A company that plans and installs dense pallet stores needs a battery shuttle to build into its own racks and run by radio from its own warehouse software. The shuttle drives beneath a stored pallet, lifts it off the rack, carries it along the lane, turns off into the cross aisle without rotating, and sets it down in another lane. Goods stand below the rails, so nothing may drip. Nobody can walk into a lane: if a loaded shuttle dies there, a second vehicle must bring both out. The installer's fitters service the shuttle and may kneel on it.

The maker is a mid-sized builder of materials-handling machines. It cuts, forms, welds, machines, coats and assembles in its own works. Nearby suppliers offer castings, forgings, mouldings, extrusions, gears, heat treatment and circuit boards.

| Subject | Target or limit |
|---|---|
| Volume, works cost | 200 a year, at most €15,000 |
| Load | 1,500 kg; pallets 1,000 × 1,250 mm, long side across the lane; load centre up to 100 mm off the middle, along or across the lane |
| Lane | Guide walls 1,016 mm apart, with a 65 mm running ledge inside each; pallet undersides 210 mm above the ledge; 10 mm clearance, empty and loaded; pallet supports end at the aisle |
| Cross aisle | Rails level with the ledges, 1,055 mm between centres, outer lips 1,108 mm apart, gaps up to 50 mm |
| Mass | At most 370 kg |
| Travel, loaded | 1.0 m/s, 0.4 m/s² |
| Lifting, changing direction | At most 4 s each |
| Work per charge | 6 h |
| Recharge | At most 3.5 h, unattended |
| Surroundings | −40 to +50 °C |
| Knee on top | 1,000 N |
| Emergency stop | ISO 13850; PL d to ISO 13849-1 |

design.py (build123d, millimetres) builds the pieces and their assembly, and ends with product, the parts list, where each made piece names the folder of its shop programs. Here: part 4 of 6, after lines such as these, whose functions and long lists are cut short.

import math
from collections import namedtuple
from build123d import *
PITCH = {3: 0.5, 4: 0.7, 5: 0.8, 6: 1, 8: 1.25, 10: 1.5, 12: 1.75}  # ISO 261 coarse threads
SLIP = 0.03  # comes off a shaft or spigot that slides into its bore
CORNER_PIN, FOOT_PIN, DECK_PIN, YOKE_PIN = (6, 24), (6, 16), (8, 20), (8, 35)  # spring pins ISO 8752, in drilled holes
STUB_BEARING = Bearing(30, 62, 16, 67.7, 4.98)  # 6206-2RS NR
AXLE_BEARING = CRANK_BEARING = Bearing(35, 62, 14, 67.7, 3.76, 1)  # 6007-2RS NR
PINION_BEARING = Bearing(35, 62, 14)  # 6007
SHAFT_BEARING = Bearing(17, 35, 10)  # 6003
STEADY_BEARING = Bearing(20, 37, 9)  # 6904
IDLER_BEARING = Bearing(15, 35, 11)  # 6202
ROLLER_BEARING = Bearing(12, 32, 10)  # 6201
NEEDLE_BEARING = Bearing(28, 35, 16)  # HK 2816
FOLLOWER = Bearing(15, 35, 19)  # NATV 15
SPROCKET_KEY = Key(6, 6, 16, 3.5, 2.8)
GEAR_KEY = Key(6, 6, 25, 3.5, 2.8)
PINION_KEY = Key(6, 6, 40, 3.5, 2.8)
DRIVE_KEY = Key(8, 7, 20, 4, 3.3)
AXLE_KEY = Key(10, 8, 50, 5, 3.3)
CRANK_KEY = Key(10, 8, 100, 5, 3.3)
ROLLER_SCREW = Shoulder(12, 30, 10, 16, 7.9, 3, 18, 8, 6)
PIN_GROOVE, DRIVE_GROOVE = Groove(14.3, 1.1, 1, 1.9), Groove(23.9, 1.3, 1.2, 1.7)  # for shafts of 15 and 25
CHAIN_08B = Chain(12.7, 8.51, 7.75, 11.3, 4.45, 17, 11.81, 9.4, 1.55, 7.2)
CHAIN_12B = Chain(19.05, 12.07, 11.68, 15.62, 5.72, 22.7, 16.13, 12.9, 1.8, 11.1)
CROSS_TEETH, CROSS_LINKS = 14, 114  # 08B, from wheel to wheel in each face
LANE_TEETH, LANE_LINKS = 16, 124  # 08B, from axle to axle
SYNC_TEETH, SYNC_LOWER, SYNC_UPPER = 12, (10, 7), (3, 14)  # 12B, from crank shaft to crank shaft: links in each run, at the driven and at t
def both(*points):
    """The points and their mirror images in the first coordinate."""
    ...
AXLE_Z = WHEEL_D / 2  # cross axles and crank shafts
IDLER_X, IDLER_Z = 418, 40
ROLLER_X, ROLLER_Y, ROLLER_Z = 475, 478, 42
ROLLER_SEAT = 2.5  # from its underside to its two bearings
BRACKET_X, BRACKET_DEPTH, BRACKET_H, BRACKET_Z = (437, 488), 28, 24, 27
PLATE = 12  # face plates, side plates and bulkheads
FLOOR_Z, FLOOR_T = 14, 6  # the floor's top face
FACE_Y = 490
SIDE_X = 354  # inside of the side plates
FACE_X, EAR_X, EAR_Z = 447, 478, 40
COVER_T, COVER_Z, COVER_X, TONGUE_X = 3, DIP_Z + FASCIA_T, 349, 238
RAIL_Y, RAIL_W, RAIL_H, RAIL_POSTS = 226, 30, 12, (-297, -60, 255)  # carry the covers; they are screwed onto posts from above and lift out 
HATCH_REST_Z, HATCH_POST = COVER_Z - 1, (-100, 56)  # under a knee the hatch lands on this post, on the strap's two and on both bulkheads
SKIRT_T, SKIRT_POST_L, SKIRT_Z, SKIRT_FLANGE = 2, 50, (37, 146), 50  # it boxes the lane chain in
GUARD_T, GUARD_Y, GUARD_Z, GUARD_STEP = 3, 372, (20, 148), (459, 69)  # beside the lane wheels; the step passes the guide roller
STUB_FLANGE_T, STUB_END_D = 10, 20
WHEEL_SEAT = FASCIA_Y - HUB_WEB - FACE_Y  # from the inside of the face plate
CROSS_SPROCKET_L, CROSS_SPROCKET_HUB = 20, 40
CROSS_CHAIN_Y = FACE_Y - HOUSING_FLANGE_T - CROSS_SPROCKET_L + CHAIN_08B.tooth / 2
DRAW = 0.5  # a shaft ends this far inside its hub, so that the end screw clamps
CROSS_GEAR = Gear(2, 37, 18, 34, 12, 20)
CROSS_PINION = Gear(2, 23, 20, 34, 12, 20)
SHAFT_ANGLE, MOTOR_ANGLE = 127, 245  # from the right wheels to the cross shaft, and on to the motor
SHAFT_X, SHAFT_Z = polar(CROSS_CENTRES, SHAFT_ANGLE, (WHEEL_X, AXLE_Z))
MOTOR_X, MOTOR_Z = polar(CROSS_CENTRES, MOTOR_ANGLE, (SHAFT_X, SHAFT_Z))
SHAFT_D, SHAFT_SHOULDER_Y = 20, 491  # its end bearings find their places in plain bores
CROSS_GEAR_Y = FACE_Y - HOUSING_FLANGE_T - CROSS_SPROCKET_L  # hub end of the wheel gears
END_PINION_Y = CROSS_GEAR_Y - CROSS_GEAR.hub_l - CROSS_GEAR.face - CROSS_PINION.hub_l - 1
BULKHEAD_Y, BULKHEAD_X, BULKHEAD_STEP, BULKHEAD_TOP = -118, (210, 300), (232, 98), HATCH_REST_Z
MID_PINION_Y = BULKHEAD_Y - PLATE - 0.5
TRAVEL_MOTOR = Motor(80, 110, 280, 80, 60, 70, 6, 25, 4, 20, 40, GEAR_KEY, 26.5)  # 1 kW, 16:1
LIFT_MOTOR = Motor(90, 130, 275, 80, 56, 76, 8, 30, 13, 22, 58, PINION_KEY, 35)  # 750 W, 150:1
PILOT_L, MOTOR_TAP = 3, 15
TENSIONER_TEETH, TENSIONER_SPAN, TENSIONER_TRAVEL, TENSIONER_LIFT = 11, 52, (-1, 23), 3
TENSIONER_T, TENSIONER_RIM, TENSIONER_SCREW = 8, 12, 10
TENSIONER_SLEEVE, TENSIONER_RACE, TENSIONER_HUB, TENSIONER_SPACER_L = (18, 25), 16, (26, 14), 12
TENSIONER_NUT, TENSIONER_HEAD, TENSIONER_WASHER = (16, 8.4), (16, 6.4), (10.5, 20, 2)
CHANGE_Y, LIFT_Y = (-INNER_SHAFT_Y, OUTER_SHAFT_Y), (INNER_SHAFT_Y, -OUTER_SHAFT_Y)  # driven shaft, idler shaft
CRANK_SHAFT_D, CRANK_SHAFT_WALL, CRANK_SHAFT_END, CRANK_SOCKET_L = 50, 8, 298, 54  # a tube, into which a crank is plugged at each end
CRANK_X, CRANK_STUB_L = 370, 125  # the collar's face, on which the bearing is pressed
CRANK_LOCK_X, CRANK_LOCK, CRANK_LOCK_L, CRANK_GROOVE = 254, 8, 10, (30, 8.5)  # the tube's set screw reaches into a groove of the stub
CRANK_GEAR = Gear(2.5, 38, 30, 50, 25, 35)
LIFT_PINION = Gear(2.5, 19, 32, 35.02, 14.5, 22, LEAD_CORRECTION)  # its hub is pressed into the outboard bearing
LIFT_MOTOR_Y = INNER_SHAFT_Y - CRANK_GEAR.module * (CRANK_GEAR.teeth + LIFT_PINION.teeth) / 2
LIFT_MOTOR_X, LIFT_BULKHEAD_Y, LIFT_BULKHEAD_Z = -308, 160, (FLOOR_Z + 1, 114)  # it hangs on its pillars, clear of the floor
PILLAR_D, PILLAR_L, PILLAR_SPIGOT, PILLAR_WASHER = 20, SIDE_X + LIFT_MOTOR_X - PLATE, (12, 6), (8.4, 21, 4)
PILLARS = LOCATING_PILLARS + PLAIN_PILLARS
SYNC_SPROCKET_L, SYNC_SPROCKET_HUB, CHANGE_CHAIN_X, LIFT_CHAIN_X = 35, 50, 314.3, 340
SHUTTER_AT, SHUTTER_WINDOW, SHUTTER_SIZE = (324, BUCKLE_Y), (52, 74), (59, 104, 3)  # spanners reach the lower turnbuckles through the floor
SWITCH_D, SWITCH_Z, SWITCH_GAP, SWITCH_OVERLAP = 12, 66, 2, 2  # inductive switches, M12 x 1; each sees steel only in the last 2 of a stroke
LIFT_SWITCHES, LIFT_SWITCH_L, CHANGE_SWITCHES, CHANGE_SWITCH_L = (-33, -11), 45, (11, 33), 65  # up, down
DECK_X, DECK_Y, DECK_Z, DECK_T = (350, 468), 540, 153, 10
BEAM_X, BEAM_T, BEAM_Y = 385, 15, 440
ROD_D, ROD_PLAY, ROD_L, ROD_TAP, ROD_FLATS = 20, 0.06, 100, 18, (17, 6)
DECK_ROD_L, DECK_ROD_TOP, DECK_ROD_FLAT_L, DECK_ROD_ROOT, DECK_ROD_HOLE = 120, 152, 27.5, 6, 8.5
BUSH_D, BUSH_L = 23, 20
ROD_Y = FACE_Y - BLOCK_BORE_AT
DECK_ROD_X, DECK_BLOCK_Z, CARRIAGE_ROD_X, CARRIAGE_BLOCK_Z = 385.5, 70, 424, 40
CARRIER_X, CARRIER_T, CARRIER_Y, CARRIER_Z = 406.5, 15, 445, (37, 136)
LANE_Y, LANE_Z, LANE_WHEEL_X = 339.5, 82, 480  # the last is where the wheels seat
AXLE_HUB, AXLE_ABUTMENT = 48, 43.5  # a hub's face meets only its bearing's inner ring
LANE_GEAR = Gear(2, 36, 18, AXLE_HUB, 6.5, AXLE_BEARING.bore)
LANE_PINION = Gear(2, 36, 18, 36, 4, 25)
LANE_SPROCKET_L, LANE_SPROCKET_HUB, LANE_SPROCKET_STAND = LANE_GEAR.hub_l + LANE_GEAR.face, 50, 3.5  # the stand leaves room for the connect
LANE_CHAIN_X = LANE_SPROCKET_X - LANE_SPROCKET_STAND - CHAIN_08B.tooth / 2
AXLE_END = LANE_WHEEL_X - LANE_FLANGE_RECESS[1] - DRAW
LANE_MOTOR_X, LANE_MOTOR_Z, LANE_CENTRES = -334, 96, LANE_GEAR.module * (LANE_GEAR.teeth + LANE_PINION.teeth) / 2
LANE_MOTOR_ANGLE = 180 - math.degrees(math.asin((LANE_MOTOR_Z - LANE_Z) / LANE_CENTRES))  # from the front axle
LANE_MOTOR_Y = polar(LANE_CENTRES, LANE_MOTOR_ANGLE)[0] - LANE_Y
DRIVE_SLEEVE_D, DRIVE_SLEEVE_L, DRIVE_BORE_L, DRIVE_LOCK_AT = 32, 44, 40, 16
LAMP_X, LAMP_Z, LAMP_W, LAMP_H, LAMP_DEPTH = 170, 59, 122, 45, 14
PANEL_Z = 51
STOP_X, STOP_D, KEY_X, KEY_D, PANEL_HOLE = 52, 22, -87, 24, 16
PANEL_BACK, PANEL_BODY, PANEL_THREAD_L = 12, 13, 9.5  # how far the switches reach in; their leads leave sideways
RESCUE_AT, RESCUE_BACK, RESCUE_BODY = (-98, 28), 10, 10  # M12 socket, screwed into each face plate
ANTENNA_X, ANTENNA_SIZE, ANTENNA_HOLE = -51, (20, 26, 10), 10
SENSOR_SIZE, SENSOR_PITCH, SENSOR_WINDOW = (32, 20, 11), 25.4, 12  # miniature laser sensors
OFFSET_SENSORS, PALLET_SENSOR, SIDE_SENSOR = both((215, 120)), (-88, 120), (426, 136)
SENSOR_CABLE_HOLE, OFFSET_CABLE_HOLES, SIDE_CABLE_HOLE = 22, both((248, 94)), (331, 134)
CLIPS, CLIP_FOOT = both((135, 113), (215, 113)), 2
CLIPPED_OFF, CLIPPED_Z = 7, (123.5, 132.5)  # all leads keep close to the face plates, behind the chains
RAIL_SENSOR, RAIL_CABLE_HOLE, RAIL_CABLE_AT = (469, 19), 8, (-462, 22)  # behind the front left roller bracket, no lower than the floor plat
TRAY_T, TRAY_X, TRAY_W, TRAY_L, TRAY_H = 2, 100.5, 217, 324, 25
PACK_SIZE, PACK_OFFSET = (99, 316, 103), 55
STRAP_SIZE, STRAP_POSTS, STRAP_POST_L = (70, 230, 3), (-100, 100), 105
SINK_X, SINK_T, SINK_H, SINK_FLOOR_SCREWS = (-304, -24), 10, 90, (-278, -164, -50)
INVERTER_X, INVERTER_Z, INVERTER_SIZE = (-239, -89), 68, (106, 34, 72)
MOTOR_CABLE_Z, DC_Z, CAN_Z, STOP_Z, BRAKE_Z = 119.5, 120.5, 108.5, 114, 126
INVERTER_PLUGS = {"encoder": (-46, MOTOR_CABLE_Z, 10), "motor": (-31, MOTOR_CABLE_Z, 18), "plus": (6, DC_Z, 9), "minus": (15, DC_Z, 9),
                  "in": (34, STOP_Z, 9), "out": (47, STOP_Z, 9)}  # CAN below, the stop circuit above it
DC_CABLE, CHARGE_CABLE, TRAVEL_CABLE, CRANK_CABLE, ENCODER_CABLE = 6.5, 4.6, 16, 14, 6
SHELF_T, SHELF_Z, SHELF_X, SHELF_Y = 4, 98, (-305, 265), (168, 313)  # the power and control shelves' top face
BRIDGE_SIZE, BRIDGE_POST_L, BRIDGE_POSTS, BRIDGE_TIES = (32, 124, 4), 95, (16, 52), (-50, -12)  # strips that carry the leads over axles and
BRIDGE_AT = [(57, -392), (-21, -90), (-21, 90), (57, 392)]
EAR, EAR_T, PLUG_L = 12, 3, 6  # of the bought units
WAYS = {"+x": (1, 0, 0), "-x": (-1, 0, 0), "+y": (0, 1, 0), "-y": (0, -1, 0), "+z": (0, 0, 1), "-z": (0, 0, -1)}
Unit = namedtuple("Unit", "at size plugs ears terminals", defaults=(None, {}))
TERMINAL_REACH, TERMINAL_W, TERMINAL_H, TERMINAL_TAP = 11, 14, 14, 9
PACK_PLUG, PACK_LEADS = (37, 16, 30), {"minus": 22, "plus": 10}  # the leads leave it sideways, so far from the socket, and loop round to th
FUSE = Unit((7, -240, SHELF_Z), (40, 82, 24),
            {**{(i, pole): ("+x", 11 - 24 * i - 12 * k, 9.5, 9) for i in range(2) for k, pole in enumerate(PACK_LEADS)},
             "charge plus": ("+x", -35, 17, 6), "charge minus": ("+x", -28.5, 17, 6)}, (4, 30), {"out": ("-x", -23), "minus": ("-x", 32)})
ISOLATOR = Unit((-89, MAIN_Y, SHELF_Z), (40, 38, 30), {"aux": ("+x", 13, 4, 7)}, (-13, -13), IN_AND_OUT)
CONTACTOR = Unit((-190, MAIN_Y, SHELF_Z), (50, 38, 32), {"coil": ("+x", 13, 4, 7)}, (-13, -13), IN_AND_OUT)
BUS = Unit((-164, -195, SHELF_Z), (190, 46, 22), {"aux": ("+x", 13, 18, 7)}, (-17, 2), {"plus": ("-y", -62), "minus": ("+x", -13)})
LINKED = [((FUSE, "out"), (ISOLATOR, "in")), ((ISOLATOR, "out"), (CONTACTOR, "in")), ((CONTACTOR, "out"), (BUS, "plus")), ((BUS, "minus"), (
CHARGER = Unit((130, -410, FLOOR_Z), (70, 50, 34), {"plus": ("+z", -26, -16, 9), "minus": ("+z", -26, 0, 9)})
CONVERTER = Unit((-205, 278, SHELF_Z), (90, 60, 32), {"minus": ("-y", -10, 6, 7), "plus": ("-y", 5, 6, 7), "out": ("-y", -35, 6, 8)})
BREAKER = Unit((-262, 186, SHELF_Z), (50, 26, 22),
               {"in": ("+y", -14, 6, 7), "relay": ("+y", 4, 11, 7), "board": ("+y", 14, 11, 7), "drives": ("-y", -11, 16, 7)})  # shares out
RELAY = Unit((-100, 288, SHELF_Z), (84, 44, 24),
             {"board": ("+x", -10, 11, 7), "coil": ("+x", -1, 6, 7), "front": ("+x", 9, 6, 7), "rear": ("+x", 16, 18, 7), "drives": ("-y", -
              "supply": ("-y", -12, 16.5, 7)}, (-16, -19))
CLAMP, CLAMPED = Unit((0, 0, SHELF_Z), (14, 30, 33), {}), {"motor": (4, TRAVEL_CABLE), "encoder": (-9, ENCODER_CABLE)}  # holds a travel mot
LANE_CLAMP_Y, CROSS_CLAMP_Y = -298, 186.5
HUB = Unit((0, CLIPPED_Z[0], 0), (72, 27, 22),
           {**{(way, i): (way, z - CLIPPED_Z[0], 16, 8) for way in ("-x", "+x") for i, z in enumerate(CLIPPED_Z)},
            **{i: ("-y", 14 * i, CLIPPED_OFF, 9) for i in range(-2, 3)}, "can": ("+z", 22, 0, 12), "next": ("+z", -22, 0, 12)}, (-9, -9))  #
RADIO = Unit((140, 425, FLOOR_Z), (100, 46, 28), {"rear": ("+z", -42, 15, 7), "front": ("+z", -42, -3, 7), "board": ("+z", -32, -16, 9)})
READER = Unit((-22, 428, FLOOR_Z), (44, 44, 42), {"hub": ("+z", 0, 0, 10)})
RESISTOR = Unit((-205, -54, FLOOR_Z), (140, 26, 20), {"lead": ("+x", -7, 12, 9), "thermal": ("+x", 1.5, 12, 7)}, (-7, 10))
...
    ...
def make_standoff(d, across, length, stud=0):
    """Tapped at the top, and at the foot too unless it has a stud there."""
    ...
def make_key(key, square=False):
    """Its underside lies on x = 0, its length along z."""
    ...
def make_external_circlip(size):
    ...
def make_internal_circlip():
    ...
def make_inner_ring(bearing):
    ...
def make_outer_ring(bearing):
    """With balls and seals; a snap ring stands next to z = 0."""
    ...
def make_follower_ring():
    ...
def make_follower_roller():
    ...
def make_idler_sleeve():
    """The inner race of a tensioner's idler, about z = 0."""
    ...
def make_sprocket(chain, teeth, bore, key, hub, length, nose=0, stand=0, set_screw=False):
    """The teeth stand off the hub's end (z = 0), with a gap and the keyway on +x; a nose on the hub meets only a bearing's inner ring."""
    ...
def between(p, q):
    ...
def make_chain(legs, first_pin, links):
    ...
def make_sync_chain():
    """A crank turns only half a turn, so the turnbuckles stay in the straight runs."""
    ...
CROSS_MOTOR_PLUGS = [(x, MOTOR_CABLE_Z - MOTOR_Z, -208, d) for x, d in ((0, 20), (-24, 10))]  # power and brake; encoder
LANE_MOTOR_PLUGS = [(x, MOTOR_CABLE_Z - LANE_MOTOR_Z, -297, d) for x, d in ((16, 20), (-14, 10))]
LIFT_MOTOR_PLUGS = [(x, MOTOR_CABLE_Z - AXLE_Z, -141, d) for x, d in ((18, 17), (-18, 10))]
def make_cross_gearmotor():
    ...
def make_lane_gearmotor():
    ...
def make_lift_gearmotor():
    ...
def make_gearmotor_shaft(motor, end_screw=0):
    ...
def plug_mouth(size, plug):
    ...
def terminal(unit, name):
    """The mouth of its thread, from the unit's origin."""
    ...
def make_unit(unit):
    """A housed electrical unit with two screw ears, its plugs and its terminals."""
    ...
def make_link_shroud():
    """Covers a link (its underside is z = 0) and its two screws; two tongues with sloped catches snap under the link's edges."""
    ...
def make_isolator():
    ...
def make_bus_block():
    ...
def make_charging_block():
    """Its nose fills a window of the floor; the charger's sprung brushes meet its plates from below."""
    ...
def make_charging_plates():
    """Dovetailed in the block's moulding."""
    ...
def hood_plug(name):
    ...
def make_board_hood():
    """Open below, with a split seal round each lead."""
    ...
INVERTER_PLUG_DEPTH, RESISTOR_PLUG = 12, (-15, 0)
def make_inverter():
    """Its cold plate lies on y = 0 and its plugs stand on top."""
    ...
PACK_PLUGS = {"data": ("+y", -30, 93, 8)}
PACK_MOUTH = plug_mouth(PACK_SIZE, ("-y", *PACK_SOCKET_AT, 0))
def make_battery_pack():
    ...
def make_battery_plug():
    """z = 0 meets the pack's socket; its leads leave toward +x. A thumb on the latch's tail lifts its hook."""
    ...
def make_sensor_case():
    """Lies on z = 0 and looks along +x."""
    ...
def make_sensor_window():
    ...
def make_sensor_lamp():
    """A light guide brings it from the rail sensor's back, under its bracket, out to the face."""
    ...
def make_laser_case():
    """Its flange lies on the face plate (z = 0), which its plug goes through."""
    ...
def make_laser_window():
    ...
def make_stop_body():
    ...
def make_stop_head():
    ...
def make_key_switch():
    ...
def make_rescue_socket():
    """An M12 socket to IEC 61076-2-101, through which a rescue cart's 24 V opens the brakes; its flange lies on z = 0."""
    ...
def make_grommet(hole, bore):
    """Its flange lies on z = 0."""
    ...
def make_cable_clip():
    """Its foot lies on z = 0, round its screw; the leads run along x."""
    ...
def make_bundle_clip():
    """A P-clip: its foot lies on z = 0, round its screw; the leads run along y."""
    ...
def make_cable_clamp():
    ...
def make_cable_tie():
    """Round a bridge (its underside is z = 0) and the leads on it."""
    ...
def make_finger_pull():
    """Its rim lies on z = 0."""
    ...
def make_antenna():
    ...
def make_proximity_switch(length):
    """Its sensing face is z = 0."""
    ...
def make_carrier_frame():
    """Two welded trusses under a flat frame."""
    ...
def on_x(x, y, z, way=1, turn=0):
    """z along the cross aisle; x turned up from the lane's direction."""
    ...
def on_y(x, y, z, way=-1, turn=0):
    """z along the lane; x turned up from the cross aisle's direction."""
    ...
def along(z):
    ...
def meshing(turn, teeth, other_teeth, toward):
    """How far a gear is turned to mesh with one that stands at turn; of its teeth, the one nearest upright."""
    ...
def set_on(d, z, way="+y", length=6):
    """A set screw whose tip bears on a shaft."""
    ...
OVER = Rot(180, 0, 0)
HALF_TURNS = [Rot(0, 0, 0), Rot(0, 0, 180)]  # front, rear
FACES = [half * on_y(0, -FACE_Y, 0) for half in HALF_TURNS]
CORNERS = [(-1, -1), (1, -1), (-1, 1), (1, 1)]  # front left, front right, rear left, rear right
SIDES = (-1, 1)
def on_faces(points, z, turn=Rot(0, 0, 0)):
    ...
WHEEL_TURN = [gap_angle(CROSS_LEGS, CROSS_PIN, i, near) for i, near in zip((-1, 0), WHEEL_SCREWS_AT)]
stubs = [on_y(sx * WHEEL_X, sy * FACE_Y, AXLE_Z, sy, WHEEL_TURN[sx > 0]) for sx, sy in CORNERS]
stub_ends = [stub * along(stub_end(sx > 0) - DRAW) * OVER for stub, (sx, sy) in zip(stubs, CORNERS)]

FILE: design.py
cross_chains = [face * along(CROSS_CHAIN_Y - FACE_Y) for face in FACES]
SHAFT_TURN = meshing(WHEEL_TURN[1], CROSS_GEAR.teeth, CROSS_PINION.teeth, SHAFT_ANGLE)
cross_shaft_at = on_y(SHAFT_X, 0, SHAFT_Z, 1, SHAFT_TURN)
cross_pinions = [cross_shaft_at * along(-END_PINION_Y) * OVER, cross_shaft_at * along(MID_PINION_Y) * OVER, cross_shaft_at * along(END_PINION_Y)]
cross_motor_at = on_y(MOTOR_X, BULKHEAD_Y, MOTOR_Z)
cross_output = on_y(MOTOR_X, BULKHEAD_Y, MOTOR_Z, -1, meshing(SHAFT_TURN, CROSS_PINION.teeth, CROSS_GEAR.teeth, MOTOR_ANGLE))
cross_gears = [stub * along(CROSS_GEAR_Y - FACE_Y) * OVER for stub in stubs[1::2]] + [cross_output * along(PLATE + 1)]
shaft_bearings = [on_y(SHAFT_X, s * SHAFT_SHOULDER_Y, SHAFT_Z, s) for s in SIDES]

steady_bearing = on_y(SHAFT_X, BULKHEAD_Y - PLATE, SHAFT_Z, 1)

KEYS_DOWN = 270  # the wheel change's pins then stand at the top, the lift's at the bottom
crank_shafts = [on_x(0, y, AXLE_Z, 1, KEYS_DOWN) for y in CHANGE_Y + LIFT_Y]
cranks = [on_x(s * CRANK_X, y, AXLE_Z, s, KEYS_DOWN) for y in CHANGE_Y + LIFT_Y for s in SIDES]
followers = [place * Pos(throw, 0, face) for place, (throw, face) in zip(cranks, 4 * [CRANK_PINS["change"]] + 4 * [CRANK_PINS["lift"]])]
crank_gears = [shaft * along(-CRANK_SHAFT_END) * OVER for shaft in crank_shafts[::2]]
sync_sprockets = ([shaft * along(CHANGE_CHAIN_X - CHAIN_12B.tooth / 2) for shaft in crank_shafts[:2]]
                  + [shaft * along(LIFT_CHAIN_X + CHAIN_12B.tooth / 2) * OVER for shaft in crank_shafts[2:]])
sync_chains = [on_x(CHANGE_CHAIN_X, CHANGE_Y[0], AXLE_Z), on_x(LIFT_CHAIN_X, LIFT_Y[0], AXLE_Z, 1, 180)]
lift_motors = [on_x(LIFT_MOTOR_X, s * LIFT_MOTOR_Y, AXLE_Z, -1, 180) for s in SIDES]  # wheel change, lift
lift_outputs = [on_x(LIFT_MOTOR_X, s * LIFT_MOTOR_Y, AXLE_Z, -1, meshing(KEYS_DOWN, CRANK_GEAR.teeth, LIFT_PINION.teeth, toward)) for s, toward in ((-1, 0), (1, 180))]
PINION_END = LIFT_MOTOR.collar_l + LIFT_PINION.face + LIFT_PINION.hub_l  # from the motor's flange
pinion_bearings = [place * along(PINION_END - PINION_SEAT_L) for place in lift_outputs]
pillar_ends = [on_x(x, y, z, way) for x, way in ((LIFT_MOTOR_X, 1), (-SIDE_X - PLATE, -1)) for y, z in PILLARS]

axle_ends = [on_x(0, sy * LANE_Y, LANE_Z, sx, gap_angle(LANE_LEGS, 0, -(sy < 0))) for sx, sy in CORNERS]
lane_chain_at = on_x(LANE_CHAIN_X, 0, 0)
lane_motor_at, lane_output = (on_x(LANE_MOTOR_X, LANE_MOTOR_Y, LANE_MOTOR_Z, -1, turn)
                              for turn in (180, meshing(gap_angle(LANE_LEGS, 0, -1), LANE_GEAR.teeth, LANE_PINION.teeth, LANE_MOTOR_ANGLE)))
gear_keys = ([(stub, STUB_GEAR_KEY_AT) for stub in stubs[1::2]] + [(cross_output, TRAVEL_MOTOR.key_at)] + [(cross_shaft_at, z) for z in SHAFT_KEYS]
             + [(lane_output, TRAVEL_MOTOR.key_at)])
set_screws = ([place * set_on(SHAFT_D, CROSS_GEAR.hub_l / 2) for place in cross_gears + cross_pinions]
              + [place * set_on(CRANK_GEAR.bore - SLIP, CRANK_GEAR.hub_l / 2, "-x") for place in crank_gears]
              + [place * set_on(CRANK_GEAR.bore - SLIP, (SYNC_SPROCKET_L + CHAIN_12B.tooth) / 2, "-x") for place in sync_sprockets]
              + [lane_output * set_on(TRAVEL_MOTOR.shaft_d, DRIVE_LOCK_AT)])
end_washers = stub_ends + [place * along(FOLLOWER.width) for place in followers]
axle_washers = [place * along(AXLE_END + DRAW) for place in axle_ends] + [place * along(PINION_BEARING.width) for place in pinion_bearings]
wheels = [stub * along(WHEEL_SEAT) for stub in stubs] + [end * along(LANE_WHEEL_X) for end in axle_ends]

# A tensioner's idlers and its plate: z = 0 is the middle of their sleeves, and z points away from what carries them.
TURNED = Rot(0, 180, 0)
TENSIONERS = [(face * along(-TENSIONER_SPACER_L - TENSIONER_SLEEVE[1] / 2), TURNED, CROSS_LEGS, CROSS_PIN) for face in FACES]
TENSIONERS.append((on_x(CARRIER_X + CARRIER_T + TENSIONER_SLEEVE[1] / 2, 0, 0), Rot(0, 0, 0), LANE_LEGS, 0))
chain_idlers = [place * Pos(*legs[i].sprocket.at) * away for place, away, legs, pin in TENSIONERS for i in (1, 2, 3)]
idler_sprockets = [place * Pos(*legs[i].sprocket.at) * Rot(0, 0, gap_angle(legs, pin, i)) for place, away, legs, pin in TENSIONERS for i in (1, 2, 3)]
tensioner_plates = [place * Pos(legs[2].sprocket.at[0], legs[1].sprocket.at[1]) * away * along(TENSIONER_SLEEVE[1] / 2) for place, away, legs, pin in TENSIONERS]
standing_idlers, sliding_idlers = [place for i, place in enumerate(chain_idlers) if i % 3 != 1], chain_idlers[1::3]
PLATE_FACE = TENSIONER_SLEEVE[1] / 2 + TENSIONER_T

blocks = [Pos(sx * x, sy * FACE_Y, z) * HALF_TURNS[sy > 0] for x, z in ((DECK_ROD_X, DECK_BLOCK_Z), (CARRIAGE_ROD_X, CARRIAGE_BLOCK_Z)) for sx, sy in CORNERS]
deck_rods = [HALF_TURNS[sx < 0] * Pos(DECK_ROD_X, sx * sy * ROD_Y, DECK_ROD_TOP - DECK_ROD_L) for sx, sy in CORNERS]
yokes = [place * along(DECK_ROD_L - DECK_ROD_TOP + DECK_Z) for place in deck_rods]
rods = [Pos(sx * CARRIAGE_ROD_X, sy * ROD_Y, CARRIER_Z[1] - ROD_L) for sx, sy in CORNERS]
decks = [HALF_TURNS[s < 0] * Pos(DECK_MIDDLE, 0, DECK_Z) for s in SIDES]


def handed(sx, sy, x, y, z):
    """Takes a flat piece that is drawn for the rear right corner, about its middle plane, to any corner."""
    return Location(Plane(origin=(sx * x, sy * y, z), x_dir=(sx, 0, 0), z_dir=(0, 0, sx * sy)))


idlers = [on_y(sx * IDLER_X, sy * (FACE_Y + PLATE), IDLER_Z, sy) for sx, sy in CORNERS]
idler_bearings = [place * along(PIN_SEAT + i * IDLER_BEARING.width) for place in idlers for i in range(2)]
rollers = [Pos(sx * ROLLER_X, sy * ROLLER_Y, ROLLER_Z) for sx, sy in CORNERS]
roller_bearings = [place * along(ROLLER_SEAT + i * ROLLER_BEARING.width) for place in rollers for i in range(2)]
BRACKET_TOP = BRACKET_Z + BRACKET_H / 2
guards = [Location(Plane(origin=(sx * (FACE_X + GUARD_T / 2), 0, 0), x_dir=(0, sy, 0), z_dir=(sy, 0, 0))) * along(-GUARD_T / 2) for sx, sy in CORNERS]
grommets = on_faces(OFFSET_CABLE_HOLES, 0, OVER) + on_faces([SIDE_CABLE_HOLE], PLATE)
clips, hubs = on_faces(CLIPS, 0, TURNED), on_faces([HUB.at[:2]], 0, TURNED)
BUNDLE_X = LIFT_MOTOR_X - PLATE / 2
bundle_clips = [Pos(BUNDLE_X, y, LIFT_BULKHEAD_Z[1]) for y in BUNDLE_CLIPS]
lamps = on_faces(both((LAMP_X, LAMP_Z)), PLATE)
UPRIGHT = Rot(0, 0, 90)
sensors = (on_faces(OFFSET_SENSORS, PLATE, UPRIGHT) + on_faces([SIDE_SENSOR], PLATE) + on_faces([PALLET_SENSOR], 0, UPRIGHT * OVER)
           + [on_y(-RAIL_SENSOR[0], BRACKET_DEPTH - FACE_Y, RAIL_SENSOR[1], 1, 180)])
SWITCHES = [(SWITCH_GAP - BEAM_X, y, LIFT_SWITCH_L) for y in LIFT_SWITCHES] + [(SWITCH_GAP - CARRIER_X, y, CHANGE_SWITCH_L) for y in CHANGE_SWITCHES]
inverters = [Pos(x, s * SINK_T / 2, INVERTER_Z) * HALF_TURNS[s > 0] for s in SIDES for x in INVERTER_X]  # lane, wheel change, cross, lift
PACK_Z = FLOOR_Z + TRAY_T
packs = [(TRAY_X + s * PACK_OFFSET, 0, PACK_Z) for s in SIDES]
pack_plugs = [Pos(at) * Pos(PACK_MOUTH) * Plane.XZ.location for at in packs]
links = [between(*[Vector(unit.at) + terminal(unit, name) for unit, name in pair]) for pair in LINKED]
STRAP_TOP = PACK_Z + STRAP_POST_L + STRAP_SIZE[2]
RAIL_POST_L, HATCH_POST_L, STRAP_REST_L = COVER_Z - RAIL_H - SHELF_Z, HATCH_REST_Z - FLOOR_Z, HATCH_REST_Z - STRAP_TOP
rail_posts = [(x, s * RAIL_Y) for s in SIDES for x in RAIL_POSTS]
BOARD_Z = SHELF_Z + CONTROL_POST
SHELF_POST_L = SHELF_Z - SHELF_T - FLOOR_Z
BRIDGE_Z = FLOOR_Z + BRIDGE_POST_L
bridges = [Pos(x, y, BRIDGE_Z) * HALF_TURNS[y < 0] for x, y in BRIDGE_AT]
unit_screw_places = (on_faces(FACE_HUB_SCREWS, -EAR_T, OVER) + [Pos(x, y, FLOOR_Z + EAR_T) for x, y in FLOOR_TAPPED]
                     + [Pos(x, y, SHELF_Z + EAR_T) for unit in SHELF_UNITS for x, y in unit_screws(unit)])


# ================================================================ cable runs
BEND = 3.3  # radius of a cable's bends, in its diameters


def cable(d, finish, *corners, moving=0):
    """A cable along straight runs with round corners; its last points ride on the carriage."""
    points = [Vector(p) for p in corners]
    through = [(points[0], (points[1] - points[0]).normalized())]
    for before, corner, after in zip(points, points[1:], points[2:]):
        into, out = (corner - before).normalized(), (after - corner).normalized()
        reach = BEND * d * math.tan(math.radians(into.get_angle(out)) / 2)
        through += [(corner - into * reach, into), (corner + out * reach, out)]
    through.append((points[-1], (points[-1] - points[-2]).normalized()))
    through = [stop for stop, last in zip(through, [None] + through) if last is None or (stop[0] - last[0]).length > 0.5]
    return {"d": d, "finish": finish, "through": [["carriage" if i >= len(through) - moving else "chassis", [round(v, 2) for v in p], [round(v, 3) for v in way]]
                                                  for i, (p, way) in enumerate(through)]}


def mouth(unit, name):
    return tuple(a + b for a, b in zip(unit.at, plug_mouth(unit.size, unit.plugs[name])))


def pack_mouth(i, name):
    return mouth(Unit(packs[i], PACK_SIZE, PACK_PLUGS), name)


def inverter_mouth(i, name, way, z=None):
    x, top, width = INVERTER_PLUGS[name]
    middle = (inverters[i] * Pos(x, -INVERTER_SIZE[1] / 2, 0)).position
    return middle.X, middle.Y + way * INVERTER_PLUG_DEPTH / 2, z or top


def motor_mouth(place, plug):
    return tuple((place * Pos(*plug[:3])).position)


def board_mouth(name):
    x, y, z = plug_mouth((CONTROL_BOARD[0] - 2 * PLUG_L, CONTROL_BOARD[1] - 2 * PLUG_L, 0), hood_plug(name))
    return CONTROL_AT[0] + x, CONTROL_AT[1] + y, SHELF_Z + z


def elbow(a, b, first):
    """From a along one axis, then square to b."""
    return a, ((b[0], a[1], b[2]) if first == "x" else (a[0], b[1], a[2])), b


def jog(a, b, y):
    """From a to b, across at y."""
    return a, (a[0], y, a[2]), (b[0], y, b[2]), b


RED, BLACK, ORANGE, GREEN, GREY, VIOLET, YELLOW, BLUE = (f"{colour} rubber" for colour in ("red", "black", "orange", "green", "grey", "purple", "yellow", "blue"))


LEAD_Z = BRIDGE_Z + BRIDGE_SIZE[2] + 3  # the leads on the bridges
HOP = CLIPPED_OFF + 4.5  # between the chain's runs, one lead steps over another
MIDDLE_LANES = {"rescue": -9, "trunk": -13.9, "stop": -18.7, "aerial": -22.5, "plus": -26, "coil": -30, "minus": -34}
FRONT_LANES = {**{lane: MIDDLE_LANES[lane] + 66.5 for lane in ("rescue", "trunk", "stop", "aerial")}, "plus": 63, "minus": 68.5}


def off_face(side, *points):
    """From (x, the distance inside a face plate, z)."""
    return [(x, side * (FACE_Y - off), z) for x, off, z in points]


def face_cables(side):
    """From the lamps and sensors of one face to its box, and from its key switch to the stop button's cable."""
    def lead(*points):
        return cable(3.5, BLACK, *off_face(side, *[(-side * x, off, z) for x, off, z in points]))

    def from_below(port, *points):
        x, z, off = mouth(HUB, port)
        return lead(*points, (x, off, points[-1][2]), (x, off, z))

    def from_beside(s, port, *points):
        x, z, off = mouth(HUB, ("-x" if s < 0 else "+x", port))
        return lead(*points, (s * 125, CLIPPED_OFF, z), (s * 105, off, z), (x, off, z))

    near, outside, foot, (low, high) = CLIPPED_OFF, -SENSOR_BEAM, OFFSET_SENSORS[0][1] - SENSOR_SIZE[0] / 2, CLIPPED_Z
    (hole_x, hole_z), pallet, plug = SIDE_CABLE_HOLE, (PALLET_SENSOR[0], SENSOR_SIZE[2] / 2), PANEL_BODY / 2
    runs = [lead((0, near, PANEL_Z + 5), (0, near, mouth(HUB, 0)[1])),
            from_below(-2, (*pallet, foot), (*pallet, 80), (-66, HOP, 80), (-44, HOP, 80)),
            from_beside(1, 1, (SIDE_SENSOR[0] - SENSOR_SIZE[0] / 2, outside, SIDE_SENSOR[1]), (hole_x, outside, SIDE_SENSOR[1]), (hole_x, near, high)),
            lead(*[(x, 2.5, z) for x, z in ((KEY_X, PANEL_Z - plug), (KEY_X, 32), (STOP_X, 32), (STOP_X, PANEL_Z - plug))])]
    for s, (x, _), (through, z) in zip(SIDES, OFFSET_SENSORS, OFFSET_CABLE_HOLES):
        runs += [from_beside(s, 0, (x, outside, foot), (x, outside, z - 3), (through - 2 * s, outside, z - 2), (through - 2 * s, near, z - 2), (through - 2 * s, near, low)),
                 from_below(s, (s * LAMP_X, 4 - PLATE, LAMP_Z), (s * LAMP_X, near, LAMP_Z), (s * 125, near, LAMP_Z), (s * 100, near, 70), (s * 70, HOP, 70), (s * 36, HOP, 70))]
    if side < 0:
        off, z, on_floor = FACE_Y + RAIL_CABLE_AT[0], RAIL_CABLE_AT[1], FLOOR_Z + 2.5
        start = (SENSOR_SIZE[0] / 2 - RAIL_SENSOR[0], BRACKET_DEPTH + SENSOR_SIZE[2] - 2, on_floor)
        runs.append(from_beside(-1, 1, start, (-405, *start[1:]), (-380, off, z), (-347, off, z), (-330, off, on_floor), (-285, off, on_floor), (-262, near, on_floor),
                                (-245, near, on_floor), (-245, near, 60), (-259, near, 80), (-259, near, high)))
    return runs


def from_panel(side, x, r):
    """From a panel fitting up behind the chain and over it to the bridge; the one on the left first crosses to the right."""
    if x > 0:
        return off_face(side, (x, CLIPPED_OFF, PANEL_Z + r), (x, CLIPPED_OFF, LEAD_Z))
    return off_face(side, (x + r, CLIPPED_OFF, PANEL_Z), (-32, CLIPPED_OFF, PANEL_Z), (-16, HOP, 63), (16, HOP, 63), (45, CLIPPED_OFF, 63), (45, CLIPPED_OFF, LEAD_Z))


def from_box(side, x):
    """From a sensor box's CAN plug to a lane of its bridge, over the other leads."""
    u, z, off = mouth(HUB, "can")
    return off_face(side, (u, off, z), (u, off + 12, z), (x, off + 50, z), (x, off + 75, LEAD_Z))


def through_middle(lane, z):
    """Along the middle bridges, then down to a height under the cross motor's cables."""
    x = MIDDLE_LANES[lane]
    return [(x, -148, LEAD_Z), (x, 156, LEAD_Z), (x, 178, z)]


def from_front(lane):
    """From the front bridge, over the charging leads, under the cover rail and round the fuse holder to the middle bridges."""
    x, middle, z = FRONT_LANES[lane], MIDDLE_LANES[lane], LEAD_Z + 5
    return [(x, -312, LEAD_Z), (x, -290, z), (x - 10, -245, z), (x - 10, middle - 170.5, z), (middle, middle - 170.5, LEAD_Z)]


def under_link(lane, x):
    """From the isolator and the contactor, under the minus link and up to the middle bridges."""
    return [(x, -196, 102), (MIDDLE_LANES[lane], -179, 104), (MIDDLE_LANES[lane], -156, LEAD_Z)]

def power_cables():
    bus_y, lead, tap, runs = BUS.at[1] + BUS.size[1] / 2 + PLUG_L, mouth(RESISTOR, "lead"), mouth(ISOLATOR, "aux"), []
    for pole, finish, bow in ("plus", RED, 35), ("minus", BLACK, 23):
        for i, place in enumerate(pack_plugs):
            (x, y, z), end = (place * Pos(PACK_PLUG[0] / 2 + PLUG_L, 0, PACK_LEADS[pole])).position, mouth(FUSE, (i, pole))
            runs.append(cable(DC_CABLE, finish, (x, y, z), (x + bow, y, z), (x + bow, *end[1:]), end))
        runs += [cable(DC_CABLE, finish, (end[0], bus_y, DC_Z), end) for end in (inverter_mouth(i, pole, -1) for i in range(4))]
        start, end, x = mouth(CHARGER, pole), mouth(FUSE, f"charge {pole}"), FRONT_LANES[pole]
        runs.append(cable(CHARGE_CABLE, finish, start, (*start[:2], LEAD_Z), (x, start[1], LEAD_Z), (x, -312, LEAD_Z), (x, *end[1:]), end))
    for pole, finish, y, start in (("plus", RED, 216.5, [tap, (-37.5, *tap[1:]), *under_link("plus", -37.5)]),
                                   ("minus", BLACK, 212, elbow(mouth(BUS, "aux"), (MIDDLE_LANES["minus"], 0, LEAD_Z), "x")[:2])):
        end = mouth(CONVERTER, pole)
        runs.append(cable(3.5, finish, *start, *through_middle(pole, 100), (MIDDLE_LANES[pole], y, 100), (-160, y, 100), (end[0], y, end[2]), end))
    chopper = (INVERTER_X[1] + RESISTOR_PLUG[0], -SINK_T / 2 - INVERTER_SIZE[1], INVERTER_Z + RESISTOR_PLUG[1])
    return runs + [cable(6, GREY, lead, (chopper[0], *lead[1:]), (chopper[0], lead[1], chopper[2]), chopper)]


def motor_cables():
    runs = []
    for k, (name, finish, crank_cable, bow) in enumerate((("motor", ORANGE, CRANK_CABLE, 22), ("encoder", GREEN, ENCODER_CABLE, -8))):
        (y, d), start, end = CLAMPED[name], inverter_mouth(0, name, -1), motor_mouth(lane_motor_at, LANE_MOTOR_PLUGS[k])
        (x, _, z), y_run = start, LANE_CLAMP_Y + y
        corner = [(x, y_run, z)] if k else [(x, -135, z), (x, -205, z - 6.5), (x, y_run, z - 3.5), (-205, y_run, z)]  # the thick one dips under the cover rail
        runs.append(cable(d, finish, start, *corner, (bow, y_run, z), (bow, *end[1:]), end, moving=2))  # the loop takes up the stroke
        runs += [cable(crank_cable, finish, *elbow(motor_mouth(place, LIFT_MOTOR_PLUGS[k]), inverter_mouth(i, name, s), "x")) for place, i, s in zip(lift_motors, (1, 3), SIDES)]
        *near, (x, y, z), end = jog(motor_mouth(cross_motor_at, CROSS_MOTOR_PLUGS[k]), inverter_mouth(2, name, 1), CROSS_CLAMP_Y + y)
        runs.append(cable(d, finish, *near, *([(x + 30, y, z), (x, y - 30, z)] if k else [(x, y, z)]), end))
    return runs


def stop_cables():
    coil, drives, thermal = mouth(CONTACTOR, "coil"), mouth(RELAY, "drives"), mouth(RESISTOR, "thermal")
    last, rear = inverter_mouth(1, "out", -1), mouth(RELAY, "rear")
    return [cable(4, YELLOW, *from_panel(-1, STOP_X, PANEL_BODY / 2), (STOP_X, -440, LEAD_Z), (FRONT_LANES["stop"], -415, LEAD_Z), *from_front("stop"), *through_middle("stop", 104),
                  (MIDDLE_LANES["stop"], *mouth(RELAY, "front")[1:]), mouth(RELAY, "front")),
            cable(4, YELLOW, *from_panel(1, -STOP_X, PANEL_BODY / 2), (45, 318, LEAD_Z), (0, 314, LEAD_Z), (-25, *rear[1:]), rear),
            cable(4, YELLOW, coil, (-140, *coil[1:]), (-122, -237, coil[2]), (-44.5, -237, coil[2]), *under_link("coil", -44.5), *through_middle("coil", 104),
                  (MIDDLE_LANES["coil"], *mouth(RELAY, "coil")[1:]), mouth(RELAY, "coil")),
            cable(4, YELLOW, drives, (drives[0], 190, drives[2]), (drives[0], 165, CAN_Z), (drives[0], 75, CAN_Z), (drives[0], 45, STOP_Z), inverter_mouth(3, "out", 1)),
            cable(4, YELLOW, last, (last[0], thermal[1], last[2]), (last[0], *thermal[1:]), thermal)]


def feed_cables():
    """The control rail: from the converter to the breaker, and from its three channels."""
    relay, board, to_relay, to_board = mouth(BREAKER, "relay"), mouth(BREAKER, "board"), mouth(RELAY, "supply"), board_mouth("supply")
    over = to_relay[2]
    return [cable(4, GREY, *jog(mouth(CONVERTER, "out"), mouth(BREAKER, "in"), 223)), cable(4, GREY, mouth(BREAKER, "drives"), inverter_mouth(2, "in", 1)),
            cable(4, GREY, relay, (relay[0], 212, relay[2]), (relay[0], 235, over), (to_relay[0], 235, over), to_relay),
            cable(4, GREY, board, (board[0], 212, board[2]), (board[0], 229, over), (-100, 229, over), (-75, to_board[1], over), (-40, *to_board[1:]), to_board)]


def rescue_cables():
    """From both sockets to the brake box, and from there to the brake pair in each motor's plug."""
    (x, z), lane, rise, over = RESCUE_AT, MIDDLE_LANES["rescue"], 64.7, LEAD_Z + 6
    front, rear, start = mouth(BRAKE_BOX, "front"), mouth(BRAKE_BOX, "rear"), x + RESCUE_BODY / 2
    runs = [cable(4, BLUE, *off_face(-1, *[(u, CLIPPED_OFF, v) for u, v in ((start, z), (-80, z), (-62, 38), (rise, 38), (rise, LEAD_Z))]), (rise, -462, LEAD_Z),
                  (FRONT_LANES["rescue"], -440, LEAD_Z), *from_front("rescue"), (lane, -14, LEAD_Z), (lane, -14, front[2]), (lane, *front[1:]), front),
            cable(4, BLUE, *off_face(1, *[(u, CLIPPED_OFF, v) for u, v in ((-start, z), (rise, z), (rise, LEAD_Z))]), (rise, 464, LEAD_Z), (rise, 448, over), (rise, 410, over),
                  (rise, 392, LEAD_Z), (rise, 336, LEAD_Z), (rise, 312, over), (lane, 312, over), (lane, 255, over), (lane, 205, 100), *through_middle("rescue", 100)[:0:-1],
                  (lane, 14, LEAD_Z), (lane, 14, rear[2]), (lane, *rear[1:]), rear)]
    for i in range(4):
        port, side = mouth(BRAKE_BOX, i), SIDES[i > 1]
        runs.append(cable(3.5, BLUE, port, *jog((*port[:2], BRAKE_Z), inverter_mouth(i, "motor", -side, BRAKE_Z), 3 * side)))
    return runs


def control_cables():
    front, rear, radio, reader, drives = board_mouth("front hub"), board_mouth("rear hub"), board_mouth("radio"), mouth(READER, "hub"), inverter_mouth(3, "in", 1, CAN_Z)
    runs = [cable(4, finish, *jog(inverter_mouth(i, "out", s, z), inverter_mouth(j, "in", t, z), y))
            for finish, z in ((VIOLET, CAN_Z), (YELLOW, STOP_Z)) for i, s, j, t, y in ((3, -1, 2, -1, 2.5), (2, -1, 0, 1, -2), (0, 1, 1, 1, -2.5))]
    plugs, u = {name: mouth(RADIO, name) for name in RADIO.plugs}, mouth(HUB, "next")
    down = {name: [(*at[:2], LEAD_Z), at] for name, at in plugs.items()}
    runs += [cable(4, GREY, mouth(RELAY, "board"), board_mouth("relay")),
             cable(4, VIOLET, drives, (drives[0], *board_mouth("drives")[1:]), board_mouth("drives")),
             *[cable(4, VIOLET, *jog(pack_mouth(i, "data"), board_mouth(name), 179)) for i, name in enumerate(("pack a", "pack b"))],
             cable(5, VIOLET, *from_box(-1, FRONT_LANES["trunk"]), *from_front("trunk"), *through_middle("trunk", 104.5)[:-1], (MIDDLE_LANES["trunk"], 170, 104.5),
                   (MIDDLE_LANES["trunk"], 194, 104.5), (65, 194, 104.5), (front[0], 194, front[2]), front),
             cable(5, VIOLET, *from_box(1, rear[0]), (rear[0], 327, LEAD_Z), (rear[0], 314, rear[2]), rear),
             cable(5, VIOLET, reader, (*reader[:2], u[1]), *off_face(1, (u[0], u[2], u[1]))),
             cable(4, GREY, radio, (radio[0], 326, radio[2]), (115, 326, LEAD_Z), (69, 326, LEAD_Z), (69, plugs["board"][1], LEAD_Z), *down["board"]),
             cable(3, BLACK, *from_panel(-1, ANTENNA_X, 4), *from_front("aerial"), *through_middle("aerial", 100),
                   (MIDDLE_LANES["aerial"], 205, 100), (MIDDLE_LANES["aerial"], 255, 122), (MIDDLE_LANES["aerial"], 316, 122),
                   (50, 316, 122), (50, 336, LEAD_Z), (50, plugs["front"][1], LEAD_Z), *down["front"]),
             cable(3, BLACK, *from_panel(1, -ANTENNA_X, 4), (-ANTENNA_X, plugs["rear"][1], LEAD_Z), *down["rear"])]
    for i, (x, y, length) in enumerate(SWITCHES):
        across, up = (1.8 * s for s in CORNERS[i])
        end, x_run, z_run, y_run = board_mouth(3 - i), BUNDLE_X + BUNDLE_REACH - up, LIFT_BULKHEAD_Z[1] + BUNDLE_EYE / 2 + 1.5 + across, 205.5 + up
        runs.append(cable(3.5, BLACK, (x + length, y, SWITCH_Z), (-326, y, SWITCH_Z), (-326, y, z_run), (x_run, y + 22, z_run), (x_run, y_run, z_run), (-250, y_run, z_run - 3),
                          (219 - 5 * i, y_run, z_run - 3), (219 - 5 * i, end[1], end[2]), end))
    return runs


# ================================================================ names for the lists below
def some(name, *numbers):
    return [f"{name}-{i}" for i in numbers]


def every(name, count):
    return some(name, *range(1, count + 1))


def lot(name, k, size):
    """The k-th lot of a piece that goes in several at a time."""
    return some(name, *range(size * (k - 1) + 1, size * k + 1))


def rings(name, *numbers):
    return some(f"{name} inner ring", *numbers) + some(f"{name} outer ring", *numbers)


def put(copies, way=None, travel=40):
    return {"put": copies, **({"from": list(WAYS[way] if isinstance(way, str) else way), "travel": travel} if way else {})}


def group(name, *steps):
    return {"group": name, "steps": list(steps)}


def out_of(place):
    return [round(v, 4) for v in place.z_axis.direction]


def beside(place):
    return [round(v, 4) for v in place.x_axis.direction]


def made(folder, material, finish, **more):
    return {"folder": folder, "material": material, "finish": finish, **more}


def bought(name, material, finish, grams, *threads):
    return {"bought": name, "material": material, "finish": finish, "grams": grams, **({"threads": list(threads)} if threads else {})}


def thread(male, d, start, end, pitch=None):
    return {"male": male, "d": d, "pitch": pitch or PITCH[d], "from": list(start), "to": list(end)}


def motor_threads(motor):
    return [thread(False, motor.screw, (x, y, 0), (x, y, -MOTOR_TAP)) for x, y in motor_screws(motor)]


def terminal_threads(unit):
    return [thread(False, 6, at, at - (0, 0, TERMINAL_TAP)) for at in (terminal(unit, name) for name in unit.terminals)]


def standoff(name, grams, d, length, stud=0):
    depth = min(2.5 * d, length - 1)
    return bought(name, "steel", "zinc steel", grams, thread(False, d, (0, 0, length), (0, 0, length - depth)),
                  thread(True, d, (0, 0, 0), (0, 0, -stud)) if stud else thread(False, d, (0, 0, 0), (0, 0, depth)))


def shoulder_screw(size, grams):
    return bought(f"shoulder screw {size.d} x {size.length:.0f}, M{size.thread}, ISO 7379, 12.9", "steel", "blackened steel", grams,
                  thread(True, size.thread, (0, 0, -size.neck_l), (0, 0, -size.thread_l)))


def proximity_switch(length):
    return bought(f"inductive proximity switch M12 x 1, {length} long, 24 V PNP, 4 mm, flush", "brass", "nickel", 0.55 * length, thread(True, SWITCH_D, (0, 0, -2), (0, 0, 4 - length), 1))


def bearing(name, sold_as, grams=None):
    if grams is None:
        return {f"{name} {ring} ring": {"bought": sold_as} for ring in ("inner", "outer")}
    return {f"{name} {ring} ring": bought(sold_as, "bearing steel 100Cr6", "steel", round(grams * share)) for ring, share in (("inner", 0.3), ("outer", 0.7))}


def roller_chain(size, count, grams):
    return bought(f"roller chain ISO 606 {size}, {count} links with connecting link", "steel", "grey steel", round(grams * count))


def parallel_key(key, form="A"):
    return bought(f"parallel key DIN 6885 {form} {key.width} x {key.height} x {key.length}", "steel C45", "steel", round(key.width * key.height * key.length * 0.0075, 1))


def hinge(name, on, at, axis, moves=None, **more):
    return {"name": name, "type": "hinge", "on": on, "moves": moves or name, "at": list(at), "axis": list(axis), **more}


if __name__ == "__main__":
    face_plate, left_side_plate, right_side_plate, floor_plate = make_face_plate(), make_left_side_plate(), make_right_side_plate(), make_floor_plate()
    cross_bulkhead, lift_bulkhead, pillar = make_cross_bulkhead(), make_lift_bulkhead(), make_pillar()
    floor_shutter, busbar_link = make_floor_shutter(), make_busbar_link()
    fascia_front, fascia_band, side_skirt, corner_guard = make_fascia_front(), make_fascia_band(), make_side_skirt(), make_corner_guard()
    front_cover, rear_cover, battery_hatch, cover_rail = make_front_cover(), make_rear_cover(), make_battery_hatch(), make_cover_rail()
    wheel_hub, wheel_tread, bearing_housing = make_wheel_hub(), make_wheel_tread(), make_bearing_housing()
    small_wheel_hub, small_wheel_tread, small_wheel_cap, small_wheel_pin = make_small_wheel_hub(), make_small_wheel_tread(), make_small_wheel_cap(), make_small_wheel_pin()
    guide_roller_hub, guide_roller_tread, roller_cap = make_guide_roller_hub(), make_guide_roller_tread(), make_roller_cap()
    roller_spacer, roller_bracket = make_roller_spacer(), make_roller_bracket()
    short_stub_axle, long_stub_axle, stub_spacer, end_washer = make_short_stub_axle(), make_long_stub_axle(), make_stub_spacer(), make_end_washer()
    cross_gear, cross_pinion, cross_shaft = make_cross_gear(), make_cross_pinion(), make_cross_shaft()
    chain_slide, tensioner_plate = make_chain_slide(), make_tensioner_plate()
    crank_shaft, lift_crank, change_crank, crank_gear, lift_pinion = make_crank_shaft(), make_lift_crank(), make_change_crank(), make_crank_gear(), make_lift_pinion()
    lift_beam, deck_strip, grip_pad, deck_rod = make_lift_beam(), make_deck_strip(), make_grip_pad(), make_deck_rod()
    deck_yoke, guide_block, guide_rod = make_deck_yoke(), make_guide_block(), make_guide_rod()
    left_carrier, right_carrier, rod_lug, tie_bar = make_left_carrier(), make_right_carrier(), make_rod_lug(), make_tie_bar()
    lane_axle, lane_flange, axle_spacer, axle_washer = make_lane_axle(), make_lane_flange(), make_axle_spacer(), make_axle_washer()
    motor_bell, lane_drive_shaft, lane_gear, lane_pinion = make_motor_bell(), make_lane_drive_shaft(), make_lane_gear(), make_lane_pinion()
    lamp_lens, lamp_gasket, lamp_board, control_board = make_lamp_lens(), make_lamp_gasket(), make_lamp_board(), make_control_board()
    power_shelf, control_shelf, heat_sink_plate, cable_bridge = make_power_shelf(), make_control_shelf(), make_heat_sink_plate(), make_cable_bridge()
    battery_tray, battery_strap, strap_pad = make_battery_tray(), make_battery_strap(), make_strap_pad()

    cap = {size: make_cap_screw(*size) for size in ((3, 6), (6, 16), (6, 20), (8, 25))}
    bolt = {length: make_hexagon_bolt(TENSIONER_SCREW, length, *TENSIONER_HEAD) for length in (45, 55)}
    flush = {size: make_sunk_screw(*size) for size in ((4, 10), (5, 25), (6, 12), (6, 16), (6, 20), (8, 20), (8, 25), (10, 30))}
    button = {size: make_button_screw(*size) for size in ((3, 8), (3, 16), (4, 8), (5, 12), (5, 25), (6, 12), (8, 16), (8, 20), (10, 25))}
    keys = {key: make_key(key, square=key is CRANK_KEY) for key in (SPROCKET_KEY, GEAR_KEY, PINION_KEY, DRIVE_KEY, AXLE_KEY, CRANK_KEY)}
    inner, outer = ({b: make(b) for b in (STUB_BEARING, CRANK_BEARING, PINION_BEARING, SHAFT_BEARING, STEADY_BEARING, IDLER_BEARING, ROLLER_BEARING)}
                    for make in (make_inner_ring, make_outer_ring))
    needle_bearing = make_sleeve(*NEEDLE_BEARING[:3])
    cross_chain, lane_chain, sync_chain = make_chain(CROSS_LEGS, CROSS_PIN, CROSS_LINKS), make_chain(LANE_LEGS, 0, LANE_LINKS), make_sync_chain()
    cross_sprocket = make_sprocket(CHAIN_08B, CROSS_TEETH, STUB_END_D, SPROCKET_KEY, CROSS_SPROCKET_HUB, CROSS_SPROCKET_L)
    lane_sprocket = make_sprocket(CHAIN_08B, LANE_TEETH, AXLE_BEARING.bore, AXLE_KEY, LANE_SPROCKET_HUB, LANE_SPROCKET_L, nose=AXLE_ABUTMENT, stand=LANE_SPROCKET_STAND)
    sync_sprocket = make_sprocket(CHAIN_12B, SYNC_TEETH, CRANK_BEARING.bore, CRANK_KEY, SYNC_SPROCKET_HUB, SYNC_SPROCKET_L, set_screw=True)
    idler_sprocket = make_sprocket(CHAIN_08B, TENSIONER_TEETH, TENSIONER_RACE + 0.1, None, *TENSIONER_HUB, stand=(TENSIONER_HUB[1] - CHAIN_08B.tooth) / 2)
    idler_sleeve, tensioner_spacer = make_idler_sleeve(), make_sleeve(TENSIONER_WASHER[0], TENSIONER_SLEEVE[0], TENSIONER_SPACER_L)
    tensioner_washer, tensioner_nut, pillar_washer = make_sleeve(*TENSIONER_WASHER), make_nut(TENSIONER_SCREW, *TENSIONER_NUT), make_sleeve(*PILLAR_WASHER)
    set_screw, crank_lock, tapping_screw = make_set_screw(6, 6), make_set_screw(CRANK_LOCK, CRANK_LOCK_L), make_tapping_screw()
    roller_screw, terminal_screw = make_shoulder_screw(ROLLER_SCREW), make_terminal_screw()
    corner_pin, foot_pin, deck_pin, yoke_pin = (make_spring_pin(*size) for size in (CORNER_PIN, FOOT_PIN, DECK_PIN, YOKE_PIN))
    pin_circlip, drive_circlip, roller_circlip = make_external_circlip(PIN_GROOVE), make_external_circlip(DRIVE_GROOVE), make_internal_circlip()
    bush, grommet, lead_grommet, finger_pull = make_sleeve(ROD_D, BUSH_D, BUSH_L), make_grommet(SENSOR_CABLE_HOLE, 16), make_grommet(RAIL_CABLE_HOLE, 4), make_finger_pull()
    cable_clip, bundle_clip, cable_clamp, cable_tie = make_cable_clip(), make_bundle_clip(), make_cable_clamp(), make_cable_tie()
    shelf_post, strap_post, bridge_post, hatch_post = (make_standoff(6, 10, length) for length in (SHELF_POST_L, STRAP_POST_L, BRIDGE_POST_L, HATCH_POST_L))
    skirt_post, rail_post, strap_rest = (make_standoff(6, 10, length, 10) for length in (SKIRT_POST_L, RAIL_POST_L, STRAP_REST_L))
    board_post = make_standoff(3, 5.5, CONTROL_POST, 6)
    follower_ring, follower_roller = make_follower_ring(), make_follower_roller()
    cross_gearmotor, lane_gearmotor, lift_gearmotor = make_cross_gearmotor(), make_lane_gearmotor(), make_lift_gearmotor()
    travel_output, lift_output = make_gearmotor_shaft(TRAVEL_MOTOR), make_gearmotor_shaft(LIFT_MOTOR, 8)
    inverter, battery_pack, isolator, bus_block, board_hood = make_inverter(), make_battery_pack(), make_isolator(), make_bus_block(), make_board_hood()
    fuse_holder, contactor, converter, safety_relay, hub, radio, code_reader, resistor = (make_unit(u) for u in (FUSE, CONTACTOR, CONVERTER, RELAY, HUB, RADIO, READER, RESISTOR))
    breaker, brake_box, battery_plug, link_shroud = make_unit(BREAKER), make_unit(BRAKE_BOX), make_battery_plug(), make_link_shroud()
    charging_block, charging_plates = make_charging_block(), make_charging_plates()
    sensor_case, sensor_window, sensor_lamp, laser_case, laser_window = make_sensor_case(), make_sensor_window(), make_sensor_lamp(), make_laser_case(), make_laser_window()
    stop_body, stop_head, key_switch, rescue_socket, antenna = make_stop_body(), make_stop_head(), make_key_switch(), make_rescue_socket(), make_antenna()
    panel_nut, antenna_nut, switch_nut = make_nut(PANEL_HOLE, 19, 3), make_nut(8, 13, 4), make_nut(SWITCH_D, 17, 4)

    lift_switch, change_switch, carrier_frame = make_proximity_switch(LIFT_SWITCH_L), make_proximity_switch(CHANGE_SWITCH_L), make_carrier_frame()

    assembly = Compound(children=[
        Pos(0, 0, FLOOR_Z - FLOOR_T) * floor_plate,  # Floor plate-1
        *[Pos(x, y, FLOOR_Z - FLOOR_T) * OVER * flush[6, 16] for x, y in FLOOR_SUNK],  # Floor screw, thread lock
        Pos(*SHUTTER_AT, FLOOR_Z) * floor_shutter,  # Floor shutter-1
        *[Pos(x, y, FLOOR_Z - FLOOR_T) * OVER * flush[4, 10] for x, y in FLOOR_SHUTTER_SCREWS],  # Shutter screw, thread lock
        on_x(-SIDE_X - PLATE, 0, 0) * left_side_plate,  # Left side plate-1
        on_x(SIDE_X, 0, 0) * right_side_plate,  # Right side plate-1
        *[place * face_plate for place in FACES],  # Face plate
        *[place * flush[8, 25] for place in on_faces(FACE_CORNER_SCREWS, PLATE)],  # Corner screw
        *[place * corner_pin for place in on_faces(FACE_PINS, -PLATE)],  # Corner dowel
        on_y(0, BULKHEAD_Y, 0) * cross_bulkhead,  # Cross bulkhead-1
        *[Pos(x, y, FLOOR_Z - FLOOR_T) * foot_pin for x, y in FLOOR_PINS],  # Bulkhead dowel
        on_x(LIFT_MOTOR_X - PLATE, 0, 0) * lift_bulkhead,  # Lift bulkhead-1
        *[on_x(PILLAR_L / 2 - SIDE_X, y, z) * pillar for y, z in PILLARS],  # Pillar
